**Background**

Builders of sealed compute nodes, radios and laser drivers have parts that run hot far from the unit's cooled wall. No air moves inside, and coolant may not enter the housing. They need a passive cold plate: a module that holds the electronics, collects their heat and delivers it to that wall.

**Goals**

- Carry 45 W, all of which may enter at either of two clamped component seats.
- Keep the seats within 20 K of the wall.
- Work in any attitude, from 10 to 75 °C, with nothing to power or refill.
- Be replaceable on the bench with hand tools.

**Constraints**

- Volume: 500 a year. A middle-priced industrial product: cost counts, but cooling comes first.
- Mass: 1.0 kg at most.
- Room: a component area of 105 x 260 mm and a wall area of 100 x 130 mm, in one plane, 175 mm apart, with their far edges level. Free depth behind that plane is 36 mm.
- The host's two mounting faces may be out of level by 0.2 mm.
- Host fixings: seven M3 screws within 77 x 225 mm at the component area, and twelve M3 in three columns of four within 75 x 104 mm at the wall. All are driven from behind with a 10 mm bit holder.
- Component fixings: the first seat has four M2.5 screws on 25.5 x 12 mm, left of centre. The second covers the right half and has two M2.5 screws near the right edge. Lesser parts need twenty M3 and ten M2 threads, to the customer's drawing.
- Contact faces: flat within 0.05 mm in 100 mm.
- The maker has CNC milling and turning, sheet metal work, ovens and a test bench. It buys castings, extrusions, plating, tube work and standard thermal components from outside.

**Design reasoning**

## What 45 W across a gap asks for

The heat has to cross 175 mm or more with only 20 K to spend, and that includes the seats and the wall contact. It may all enter at one seat, so an even share between parallel paths can't be assumed. The mounting faces may be 0.2 mm out of level, so the link has to give a little.

| Choice | Option | Result |
|---|---|---|
| Crossing the gap | Solid copper strap | 45 x 0.175 / (390 x 20) = 1,010 mm², or 1.6 kg: too heavy |
| | Solid aluminium strap | 45 x 0.175 / (167 x 20) = 2,360 mm², or 1.1 kg before either plate exists |
| | Pumped loop | Needs power and puts coolant in the housing |
| | **Heat pipes** | 50 g each, passive |
| Component plate | All copper | 93 x 227 x 8 mm weighs 1.5 kg before cutting |
| | **Aluminium with a copper bar** | Copper only where the heat enters |
| Wall plate | Solid aluminium | About 9 K lost along the plate |
| | Solid copper | 88 x 115 x 8 mm weighs 0.73 kg |
| | **Aluminium with spreader pipes** | Evens out the face at 14 g a pipe |

The layout is therefore two plates with their faces in one plane, joined only by pipes across 187 mm.

## Three pipes that share unevenly

I take 6 mm water pipes. A plain sintered wick good for 40 W at 300 mm comes down to 40 x 300/415 x 0.8 for flattening x 0.88 for bends = 20 W. With all the heat on the four-screw seat, I estimate that the pipe below it takes 21 W, which is more than that. I specify powder over axial grooves, tested as formed at 30 W, so the worst pipe runs at 70%. Two pipes would carry 22.5 W each even if the heat divided equally, and it doesn't.

Each of the three starts as a 415 mm blank. Their different routes leave about 36, 66 and 79 mm under the wall plate. The left pipe, which serves the four-screw seat, gets the shortest leg. That passes more of the heat to the other two, at a cost of about 2 K.

Bends in the free span are 18 mm or more in radius, three pipe diameters. The left pipe passes under the other two and sets the module's 32 mm depth.

## Getting heat sideways to the other pipes

The bar is 81 x 17 x 6 mm. From the four-screw seat's inner screws to the next pipe groove is 14 mm, and about 24 W has to go that way. Through the bar alone this costs 24 x 0.014 / (390 x 102 mm²) = 8 K. In aluminium of the same section it would cost 20 K. The plate alongside helps in both cases.

The pipes cross the bar in grooves 3.1 mm deep, so 2.9 mm of copper runs unbroken beneath them. Pressed to 7.8 x 3 mm and flush with the face, they also touch the components directly. The six M2.5 holes are blind, with 4 mm of thread (1.6 diameters), and stop 1.2 mm above the bar's underside.

The component plate is 8 mm thick, which leaves 1.9 mm under the bar's pocket. The pipes leave through two windows. Reliefs on the back let the right-hand pair out underneath.

## Spreading heat over the wall

The three round legs lie under one band of the smaller plate. In solid aluminium, 29 W would have to travel towards the 75 mm on the near side: 29 x 0.075 / (2 x 167 x 88 x 8 mm²) = 9 K. Five straight pipes, pressed to 6.8 x 4 mm, run the length of the face and cross above the legs. They stand in groups of two and three to clear the screw columns.

The plate is 8 mm thick and 11 mm where the legs lie. That leaves a 2.8 mm web between upper and lower grooves. The screw heads sit in 7 mm seats cut from behind.

## Joining without bursting a pipe

Water pipes burst above about 250 °C, which rules out brazing. Tin-bismuth solder melts at 138 °C and reflows at about 170 °C, well above the 75 °C duty. It doesn't wet bare aluminium, so both plates are nickel plated. Grooves and pocket allow 0.1 mm of solder a side.

| Piece | Material | Process at 500 a year | What it asks of the shape |
|---|---|---|---|
| Component plate | Aluminium 6061-T6 | Milled, tumbled, 8 µm electroless nickel | Rounded inside corners, grooves open to the face |
| Wall plate | Aluminium 6061-T6 | Milled from both sides, tumbled, nickel | Seats along the left and far edges run out through them |
| Bar | Copper | Milled from 20 x 10 mm flat bar, tumbled | R3 corners to suit the pocket cutter |
| Three transport pipes | Copper, water | Bought sealed, bent round, then pressed flat | Wide bends, straight lengths between them |
| Five spreader pipes | Copper, water | Bought sealed and flattened, 114 mm long | Straight grooves |

Casting would need tooling that 500 a year doesn't repay, and cast alloy conducts less well.

Soldering leaves steps and bow, so plates, bar and flats start 0.15 mm proud. Both faces are then fly-cut in one clamping. The pinched pipe tips lie at least 0.5 mm below the face, clear of the cutter.

## Order of assembly

1. Machine and plate the plates; machine the bar.
2. Paste the pocket and lay in the bar.
3. Bring each transport pipe up through its window, tip first, and swing it into its groove: middle, right, left.
4. Set the wall plate on the three legs, in a fixture that fixes its offset.
5. Lay in the spreader pipes.
6. Reflow face down, cool in the fixture and wash.
7. Skim both faces, cut all threads and drill the wall plate.
8. Check flatness and heat-test every module.

## Check against the brief

| Target | Verdict |
|---|---|
| 45 W from either seat | To be tested; worst pipe estimated at 21 W of 30 W |
| Seats within 20 K of the wall | To be tested; estimated 7 to 14 K |
| Any attitude | To be tested with the hot end highest; the pipe order has to ask for its 30 W that way up |
| 10 to 75 °C | Not shown at 10 °C, where a water pipe carries least: the supplier has to prove the 30 W there too. Water stays liquid and the solder melts at 138 °C |
| No power or refilling | Met: sealed pipes, no moving parts |
| 1.0 kg | Met: plates 0.39 + 0.18, bar 0.06, pipes 0.22 = 0.85 kg |
| Areas | Met: 93 x 232.5 mm with the lug, in 105 x 260, and 88 x 115 mm, in 100 x 130; 368 mm overall, in 380 |
| 36 mm depth | Met: 32 mm at the left pipe |
| 0.2 mm out of level | Met: 3 x 117,000 x 6 x 0.2 / 187² = 12 MPa in a straight pipe, against a yield near 60 MPa |
| Host and component fixings | Met: 7 + 12 clearance holes on 77 x 225 and 75 x 104 mm; 20 M3, 10 M2 and 6 M2.5 threads, four of these on 25.5 x 12 mm |
| 10 mm bit holder | To be tested: only about 0.7 mm is left beside the middle and left pipes at one far screw, and a slightly misbent pipe would use it up. Before release the bender has to agree a tolerance that fits, or the pipes must move |
| Flat within 0.05 in 100 mm | To be tested after the skim |
| Bench replacement | Met: 19 screws, no coolant circuit opened |
| Middle price | Not costed: pipes, plating and machining still need pricing at 500 a year |

Weak spots still open:

- The span is soft copper and no handle. Hanging the larger plate from it stresses it to an estimated 40 MPa, and a hand can bend it. Each plate has to be held, one in each hand, and the replacement instructions still have to say so.
- If the host's frame stays 30 K cooler than the pipes, I estimate 90 MPa in the span, which is past yield. Such a host must let one plate float; I have yet to ask the buyer how cool the frame runs and whether it can.
- Some M2 threads stand only 1 mm from a pipe groove. Their drawing needs a position tolerance that keeps the drill out of it.

design.py (build123d, millimetres) builds the pieces and their assembly, and ends with product, the parts list, where each made piece names the folder of its shop programs. Its other words: bodies: what moves as one, the first standing still; joins: how the copies of a body hold; order: each copy with the way it comes from, and how far; stands: false if it is held, hung or bolted down; mounted: what a wall, door or bench holds; part_of: the larger machine; yearly: how many are made in a year; spec: the ratings, loads, sizes and flows of such a product; turn: leaves its place by turning; tools: tool points with their payload.

FILE: design.py
"""Heat pipe cold plate: three pipes carry heat from a long source plate to a sink plate, where five more spread it."""
from build123d import *

# Heat pipes: bought sealed, bent while round and then pressed to a D; wall, wick and water are drawn as one solid
PIPE_D, BEND_R = 6, 18
PIPE_L = 415  # one blank for all three transport pipes
FLAT = (7.8, 3, 2.5)  # width, height, lower corner radius in the source plate
SPREADER = (6.8, 4, 3)  # the same in the sink plate
FLAT_EDGE_R = 0.3  # what the skim leaves of the shoulders
TIP, TIP_L = (4.5, 2), 10  # pinched fill end: width, height; it lies under the face, clear of the skim
CAP, CAP_L = (6, 2), 5  # a spreader's welded end, likewise
CAP_D = 3  # a transport pipe's welded end
GAP = 0.1  # solder, a side
SKIM = 0.15  # plates, bar and flats stand this much higher until the soldered unit is fly-cut, flat within 0.05 in 100

# Source plate: origin at the near left corner of its face
PLATE_W, PLATE_L, PLATE_T, PLATE_R = 93, 227, 8, 7
CORNER_CUT = (8, 13)  # far right corner
LUG_AT, LUG_R, LUG_ROOT_R = (50, -2), 3.5, 3
RECESS_AT = (22.5, 174)
RECESS_STEPS = [(14, 3), (8, 6)]  # diameter, depth
LEFT, INNER, MIDDLE, RIGHT = 8, 24, 51.5, 85  # columns of holes
NEAR, FAR, ROWS = 6, 223, (81, 115, 140.5)
CLEAR_D = 3.4  # ISO 273 clearance for the host's M3 screws
MOUNT_HOLES = [LUG_AT, (LEFT, NEAR), (MIDDLE, 8), (RIGHT, NEAR), (76.5, FAR), (MIDDLE, FAR), (LEFT, FAR)]
M3, M2_5, M2 = (3, 0.5), (2.5, 0.45), (2, 0.4)  # ISO 261 threads for the components: diameter, pitch
M3_HOLES = [*[(LEFT, y) for y in (37, 75.5, 110.5, 145.5)], (10, 177.5), (29, 157), *[(INNER, y) for y in ROWS[:2]],
            *[(MIDDLE, y) for y in (23.5, 56.5, *ROWS, 170.5)], (50.5, 180), *[(RIGHT, y) for y in (41.5, *ROWS, 184)]]
M2_HOLES = [(72, 52.5), (28.5, 52.5), (21.5, 71.5), (15, 128), (34.5, 147), (33, 168.5),
            *[(x, y) for x in (59, 82.5) for y in (155, 177)]]
M2_THREAD_L, M2_DRILL_L = 4, 6  # blind

# Pipe runs on the source plate: x at the bar, x at the window
RUNS = {"left": (36.5, 40.5), "middle": (66.5, 65), "right": (76.5, 75)}
TIP_Y, JOG_Y, JOG_R = 82.5, (130, 144), 25
FLAT_END_Y, SWELL_L = 188, 10  # the flat fills its groove right into the window, and swells to round there
GROOVE_W, GROOVE_DEPTH, GROOVE_END_R = FLAT[0] + 2 * GAP, FLAT[1] + GAP, 3
GROOVE_Y = (80, 192)
WINDOW_W, WINDOW_R, WINDOW_ANGLE = 11, 20, 48
TWIN_WINDOW, TWIN_WINDOW_R = [(60, 187), (60, 198), (72.5, 215), (83.5, 198), (80, 187)], 4
UNDERCUTS = [((68, 190), (104, 218), 3.5), ((74, 190), (104, 214), 6)]  # corners, depth: they let the twin pipes out underneath
UNDERCUT_R = 6

# Copper bar: origin at the middle of its left end, in its face
BAR_AT, BAR_W, BAR_R = (12, 102), 17, 3
BAR_L = PLATE_W - BAR_AT[0]
BAR_T = 6
BAR_ROW = 6  # the holes are tapped M2.5
BAR_HOLES = [*[(x, y) for x in (11, 36.5) for y in (-BAR_ROW, BAR_ROW)], (73.5, -BAR_ROW), (78.5, 4.5)]
M2_5_THREAD_L, M2_5_DRILL_L = 4, 4.8  # blind, so that they never meet the solder bed

# Sink plate: origin at the near left corner of its face; level with the source plate's face
SINK_AT = (280, 120)
SINK_W, SINK_L, SINK_T, SINK_R, SINK_FAR_R = 88, 115, 8, 5, 8
SINK_COLUMNS, SINK_ROWS = (4.5, 39, 79.5), (7, 41, 71, 111)
SINK_CORNER_HOLE = (6.5, SINK_ROWS[3])
SINK_HOLES = [(x, y) for x in SINK_COLUMNS for y in SINK_ROWS if (x, y) != (SINK_COLUMNS[0], SINK_ROWS[3])] + [SINK_CORNER_HOLE]
SEAT_W, FLANGE_T = 7, 3.5  # seats for the heads of the host's ISO 4762 M3 screws, which enter from below
OPEN_SEATS = {**{(SINK_COLUMNS[0], y): (-1, 0) for y in SINK_ROWS[:3]}, SINK_CORNER_HOLE: (-1, 1),  # the way each runs out
              **{(x, SINK_ROWS[3]): (0, 1) for x in SINK_COLUMNS[1:]}, (SINK_COLUMNS[2], SINK_ROWS[0]): (0, -1)}
ROUND_SEATS = [hole for hole in SINK_HOLES if hole not in OPEN_SEATS]
SPREADER_PITCH, SPREADER_L = 9, SINK_L - 1
SPREADER_X = [first + i * SPREADER_PITCH for first, count in ((17, 2), (49.5, 3)) for i in range(count)]
PAD_Y, PAD_T = (75, 107), 11  # thicker where the three pipes lie
LEG_PITCH, LEG_Z = 9.5, -10  # the round condenser legs
LEG_Y = {run: sum(PAD_Y) / 2 + i * LEG_PITCH for run, i in (("left", -1), ("right", 0), ("middle", 1))}
LEG_X = (SINK_AT[0] - 8, SINK_AT[0] + SINK_W)  # the legs run straight under the spreaders, as far as PIPE_L reaches
# The left pipe serves half of the bar alone: its leg is the shortest, which passes more of the heat to the other two

# Free span: y where each pipe dives, and its corners, with two diameters of straight between bends
SPANS = {"left": (202, (61, 211, -28), (126, 224, -29), (224, 202, -22)),  # a 10 mm bit holder passes to the far screws
         "middle": (197, (87, 222, -22)),
         "right": (199, (95, 214, -22.5))}
SAG_R = 100  # the left pipe's last corner
FACE_Z = PIPE_D / 2 - min(z for _, _, z in SPANS["left"][1:])


def across(y, x=0):
    """The plane across a pipe that runs along y; its own y points down from the plate's face."""
    return Plane((x, y, 0), x_dir=(1, 0, 0), z_dir=(0, 1, 0))


def flat_section(width, height, radius, edge=0):
    with BuildSketch() as section:
        Rectangle(width, height, align=(Align.CENTER, Align.MIN))
        fillet(section.vertices().group_by(Axis.Y)[-1], radius)
        if edge:
            fillet(section.vertices().group_by(Axis.Y)[0], edge)
    return section.sketch


def end_section(size, flat):
    """A sealed end, at half the height of its flat."""
    width, height = size
    return Pos(0, (flat[1] - height) / 2) * flat_section(width, height, height / 2, height / 3)


def round_section():
    """The pipe's circle in eight arcs, to blend with the eight edges of a flat section."""
    with BuildSketch() as section:
        with BuildLine():
            for i in range(8):
                CenterArc((0, 0), PIPE_D / 2, 45 * i - 22.5, 45)
        make_face()
    return section.sketch


def run_path(run, start, end):
    near, far = RUNS[run]
    with BuildLine() as path:
        FilletPolyline((near, start), (near, JOG_Y[0]), (far, JOG_Y[1]), (far, end), radius=JOG_R)
    return path.wire()


def span_path(run):
    """The round part of a transport pipe, from its swell to its welded end."""
    x, z, leg_y = RUNS[run][1], -FLAT[1] / 2, SINK_AT[1] + LEG_Y[run]
    dive_y, *corners = SPANS[run]
    radii = [BEND_R] * len(corners) + [SAG_R if run == "left" else BEND_R, BEND_R]
    with BuildLine() as path:
        FilletPolyline((x, FLAT_END_Y, z), (x, dive_y, z), *corners, *[(end, leg_y, LEG_Z) for end in LEG_X], radius=radii)
    wire, length = path.wire(), PIPE_L - run_path(run, TIP_Y, FLAT_END_Y).length - CAP_L
    return wire.trim(SWELL_L / wire.length, length / wire.length)


def plate_outline():
    with BuildSketch() as outline:
        Polygon((0, 0), (PLATE_W, 0), (PLATE_W, PLATE_L - CORNER_CUT[1]), (PLATE_W - CORNER_CUT[0], PLATE_L), (0, PLATE_L), align=None)
        fillet(outline.vertices(), PLATE_R)
        with Locations(LUG_AT):
            Circle(LUG_R)
        fillet([v for v in outline.vertices() if abs(v.Y) < GAP and abs(v.X - LUG_AT[0]) < 2 * LUG_R], LUG_ROOT_R)
    return outline.sketch


def groove_outline(run):
    with BuildSketch() as outline:
        trace(run_path(run, *GROOVE_Y), GROOVE_W)
        fillet(outline.vertices().group_by(Axis.Y)[0], GROOVE_END_R)
    return outline.sketch


def window_outlines():
    with BuildSketch() as outline:
        with BuildLine(mode=Mode.PRIVATE) as curve:
            JernArc((RUNS["left"][1], GROOVE_Y[1]), (0, 1), WINDOW_R, -WINDOW_ANGLE)
        SlotArc(curve.wire(), WINDOW_W)
        with BuildLine():
            FilletPolyline(*TWIN_WINDOW, radius=TWIN_WINDOW_R, close=True)
        make_face()
    return outline.sketch


def undercut_outline(near, far):
    with BuildSketch() as outline:
        with Locations(near):
            RectangleRounded(far[0] - near[0], far[1] - near[1], UNDERCUT_R, align=Align.MIN)
    return outline.sketch


def bar_outline(length=BAR_L):
    with BuildSketch() as outline:
        Rectangle(length, BAR_W, align=(Align.MIN, Align.CENTER))
        fillet(outline.vertices().group_by(Axis.X)[0], BAR_R)
    return outline.sketch


def pocket_outline():
    with BuildSketch() as outline:
        with Locations(BAR_AT):
            add(bar_outline(BAR_L + BAR_W / 2))
        offset(amount=GAP)
    return outline.sketch


def sink_outline():
    with BuildSketch() as outline:
        Rectangle(SINK_W, SINK_L, align=Align.MIN)
        fillet(outline.vertices().sort_by_distance((0, SINK_L))[1:], SINK_R)
        fillet(outline.vertices().sort_by_distance((0, SINK_L))[0], SINK_FAR_R)
    return outline.sketch


def seat_outline(hole):
    (x, y), (dx, dy), reach = hole, OPEN_SEATS[hole], 2 * SEAT_W
    with BuildSketch() as outline:
        with Locations((x + dx * reach / 2, y + dy * reach / 2)):
            if dx and dy:
                RectangleRounded(SEAT_W + reach, SEAT_W + reach, SEAT_W / 2)
            else:
                SlotCenterToCenter(reach, SEAT_W, rotation=90 * dy)
    return outline.sketch


def make_source_plate():
    with BuildPart() as plate:
        extrude(plate_outline(), PLATE_T, dir=(0, 0, -1))
        for run in RUNS:
            with BuildPart(mode=Mode.SUBTRACT) as groove:
                extrude(groove_outline(run), GROOVE_DEPTH, dir=(0, 0, -1))
                floor = groove.edges().group_by(Axis.Z)[0]
                fillet(floor.sort_by(Axis.Y)[:-1], FLAT[2])
        extrude(pocket_outline(), BAR_T + GAP, dir=(0, 0, -1), mode=Mode.SUBTRACT)
        extrude(window_outlines(), PLATE_T, dir=(0, 0, -1), mode=Mode.SUBTRACT)
        for near, far, depth in UNDERCUTS:
            with BuildSketch(Plane.XY.offset(-PLATE_T)):
                add(undercut_outline(near, far))
            extrude(amount=depth, mode=Mode.SUBTRACT)
        with Locations(RECESS_AT):
            for diameter, depth in RECESS_STEPS:
                Hole(diameter / 2, depth)
        with Locations(*MOUNT_HOLES):
            Hole(CLEAR_D / 2)
        with Locations(*M3_HOLES):
            Hole(M3[0] / 2)
        with Locations(*M2_HOLES):
            Hole(M2[0] / 2, M2_THREAD_L)
            Hole((M2[0] - M2[1]) / 2, M2_DRILL_L)
    return plate.part


def make_copper_bar():
    with BuildPart() as bar:
        extrude(bar_outline(), BAR_T, dir=(0, 0, -1))
        with BuildSketch(*[across(0, x - BAR_AT[0]) for x, _ in RUNS.values()]):
            add(flat_section(GROOVE_W, GROOVE_DEPTH, FLAT[2]))
        extrude(amount=BAR_W, both=True, mode=Mode.SUBTRACT)
        with Locations(*BAR_HOLES):
            Hole(M2_5[0] / 2, M2_5_THREAD_L)
            Hole((M2_5[0] - M2_5[1]) / 2, M2_5_DRILL_L)
    return bar.part


def make_sink_plate():
    with BuildPart() as plate:
        extrude(sink_outline(), PAD_T, dir=(0, 0, -1))
        with BuildSketch(Plane.XY.offset(-SINK_T)):
            add(sink_outline())
            with Locations((0, PAD_Y[0])):
                Rectangle(SINK_W, PAD_Y[1] - PAD_Y[0], align=Align.MIN, mode=Mode.SUBTRACT)
        extrude(amount=SINK_T - PAD_T, mode=Mode.SUBTRACT)
        with BuildSketch(*[across(0, x) for x in SPREADER_X]):
            add(flat_section(SPREADER[0] + 2 * GAP, SPREADER[1] + GAP, SPREADER[2]))
        extrude(amount=SINK_L, mode=Mode.SUBTRACT)
        with BuildSketch(Plane.YZ):
            with Locations(*[(y, LEG_Z - PIPE_D / 2) for y in LEG_Y.values()]):
                SlotCenterToCenter(PIPE_D, PIPE_D + 2 * GAP, rotation=90)
        extrude(amount=SINK_W, mode=Mode.SUBTRACT)
        with BuildSketch(Plane.XY.offset(-FLANGE_T)):
            add([seat_outline(hole) for hole in OPEN_SEATS])
            with Locations(*ROUND_SEATS):
                Circle(SEAT_W / 2)
        extrude(amount=-PAD_T, mode=Mode.SUBTRACT)
        with Locations(*SINK_HOLES):
            Hole(CLEAR_D / 2)
    return plate.part


def make_transport_pipe(run):
    """Pinched tip, flat evaporator, swell to round, free span and condenser leg, welded end."""
    (near, far), flat, span = RUNS[run], flat_section(*FLAT, FLAT_EDGE_R), span_path(run)
    swollen = Plane(span @ 0, x_dir=(span % 0).cross(Axis.Z.direction), z_dir=span % 0)
    with BuildPart() as pipe:
        loft([across(TIP_Y, near) * end_section(TIP, FLAT), across(TIP_Y + TIP_L, near) * flat])
        sweep(across(TIP_Y + TIP_L, near) * flat, run_path(run, TIP_Y + TIP_L, FLAT_END_Y))
        loft([across(FLAT_END_Y, far) * flat, swollen * round_section()])
        with BuildSketch(swollen):
            Circle(PIPE_D / 2)
        sweep(path=span)
        with Locations(Plane(span @ 1, z_dir=(1, 0, 0))):
            Cone(PIPE_D / 2, CAP_D / 2, CAP_L, align=(Align.CENTER, Align.CENTER, Align.MIN))
    return pipe.part


def make_spreader_pipe():
    flat = flat_section(*SPREADER, FLAT_EDGE_R)
    with BuildPart() as pipe:
        loft([across(0) * end_section(TIP, SPREADER), across(TIP_L) * flat])
        extrude(across(TIP_L) * flat, SPREADER_L - TIP_L - CAP_L, dir=(0, 1, 0))
        loft([across(SPREADER_L - CAP_L) * flat, across(SPREADER_L) * end_section(CAP, SPREADER)])
    return pipe.part


if __name__ == "__main__":
    face = Location((0, 0, FACE_Z))
    sink = face * Location(SINK_AT)
    spreader = make_spreader_pipe()
    assembly = Compound(children=[
        face * make_source_plate(),  # Source plate-1
        face * Location(BAR_AT) * make_copper_bar(),  # Copper bar-1
        sink * make_sink_plate(),  # Sink plate-1
        face * make_transport_pipe("left"),  # Left heat pipe-1
        face * make_transport_pipe("middle"),  # Middle heat pipe-1
        face * make_transport_pipe("right"),  # Right heat pipe-1
        *[sink * Location((x, (SINK_L - SPREADER_L) / 2)) * spreader for x in SPREADER_X],  # Spreader heat pipe
    ])

PIPES = {run: f"{run.title()} heat pipe-1" for run in RUNS}
SPREADERS = [f"Spreader heat pipe-{i + 1}" for i in range(len(SPREADER_X))]
product = {
    "name": "Heat pipe cold plate",
    "yearly": 500,
    "pieces": {
        "Source plate": {"folder": "source_plate", "material": "aluminium 6061-T6", "finish": "#dadce6 matt nickel"},
        "Sink plate": {"folder": "sink_plate", "material": "aluminium 6061-T6", "finish": "#dadce6 matt nickel"},
        "Copper bar": {"folder": "copper_bar", "material": "copper", "finish": "copper"},
        # Of 45 W one pipe takes 21 at most, on either of the bar's seats. Plain powder would carry only 20 W at this length
        **{f"{run.title()} heat pipe": {"bought": f"heat pipe 6 x {PIPE_L}, wall 0.6, powder-on-groove wick, formed as {run}, tested at 30 W",
                                        "material": "copper", "finish": "copper", "grams": 50} for run in RUNS},
        "Spreader heat pipe": {"bought": f"heat pipe 6 x {SPREADER_L}, wall 0.6", "material": "copper", "finish": "copper", "grams": 14},
    },
    "bodies": {"frame": ["Source plate-1"]},
    # Tin-bismuth paste on the nickel plating, all joints in one reflow at 170 C, face down in a fixture with a nest for each plate.
    # Then, in one clamping, both faces are skimmed to bare metal, and all threads and the sink plate's holes are cut
    "joins": [["Copper bar-1", "Source plate-1", "solder"],
              *[[pipe, other, "solder"] for pipe in PIPES.values() for other in ("Source plate-1", "Copper bar-1", "Sink plate-1")],
              *[[pipe, "Sink plate-1", "solder"] for pipe in SPREADERS]],
    "order": [{"put": ["Source plate-1"]},
              {"put": ["Copper bar-1"], "from": [0, 0, 1], "travel": 20},
              # Each pipe comes up through its window tip first, and is then swung down into its groove
              *[{"put": [PIPES[run]], "turn": {"at": [0, 196, FACE_Z - PIPE_D], "axis": [1, 0, 0], "angle": -90},
                 "path": [[0, -8, -15], [0, 0, -32], [RUNS[run][1] - RUNS[run][0], 0, -20], [0, 0, -90]]}
                for run in ("middle", "right", "left")],
              {"put": ["Sink plate-1"], "from": [0, 0, 1], "travel": 30},
              {"put": SPREADERS, "from": [0, 0, 1], "travel": 20}],
    "stands": False,
    "mounted": ["Source plate-1", "Sink plate-1"],
    "part_of": "conduction-cooled compute node",
    "spec": {"size": [368, 240, 32], "grams": 850, "watts": 45,
             "mates": [["Source plate-1", "M3"], ["Source plate-1", "M2"], ["Copper bar-1", "M2.5"]],
             # Changed on the bench, with the node out of its rack: the components are unplugged and leave on the source plate.
             "swap": {"pull": [0, 0, -1], "grip": "Source plate-1", "tools": True}},
}
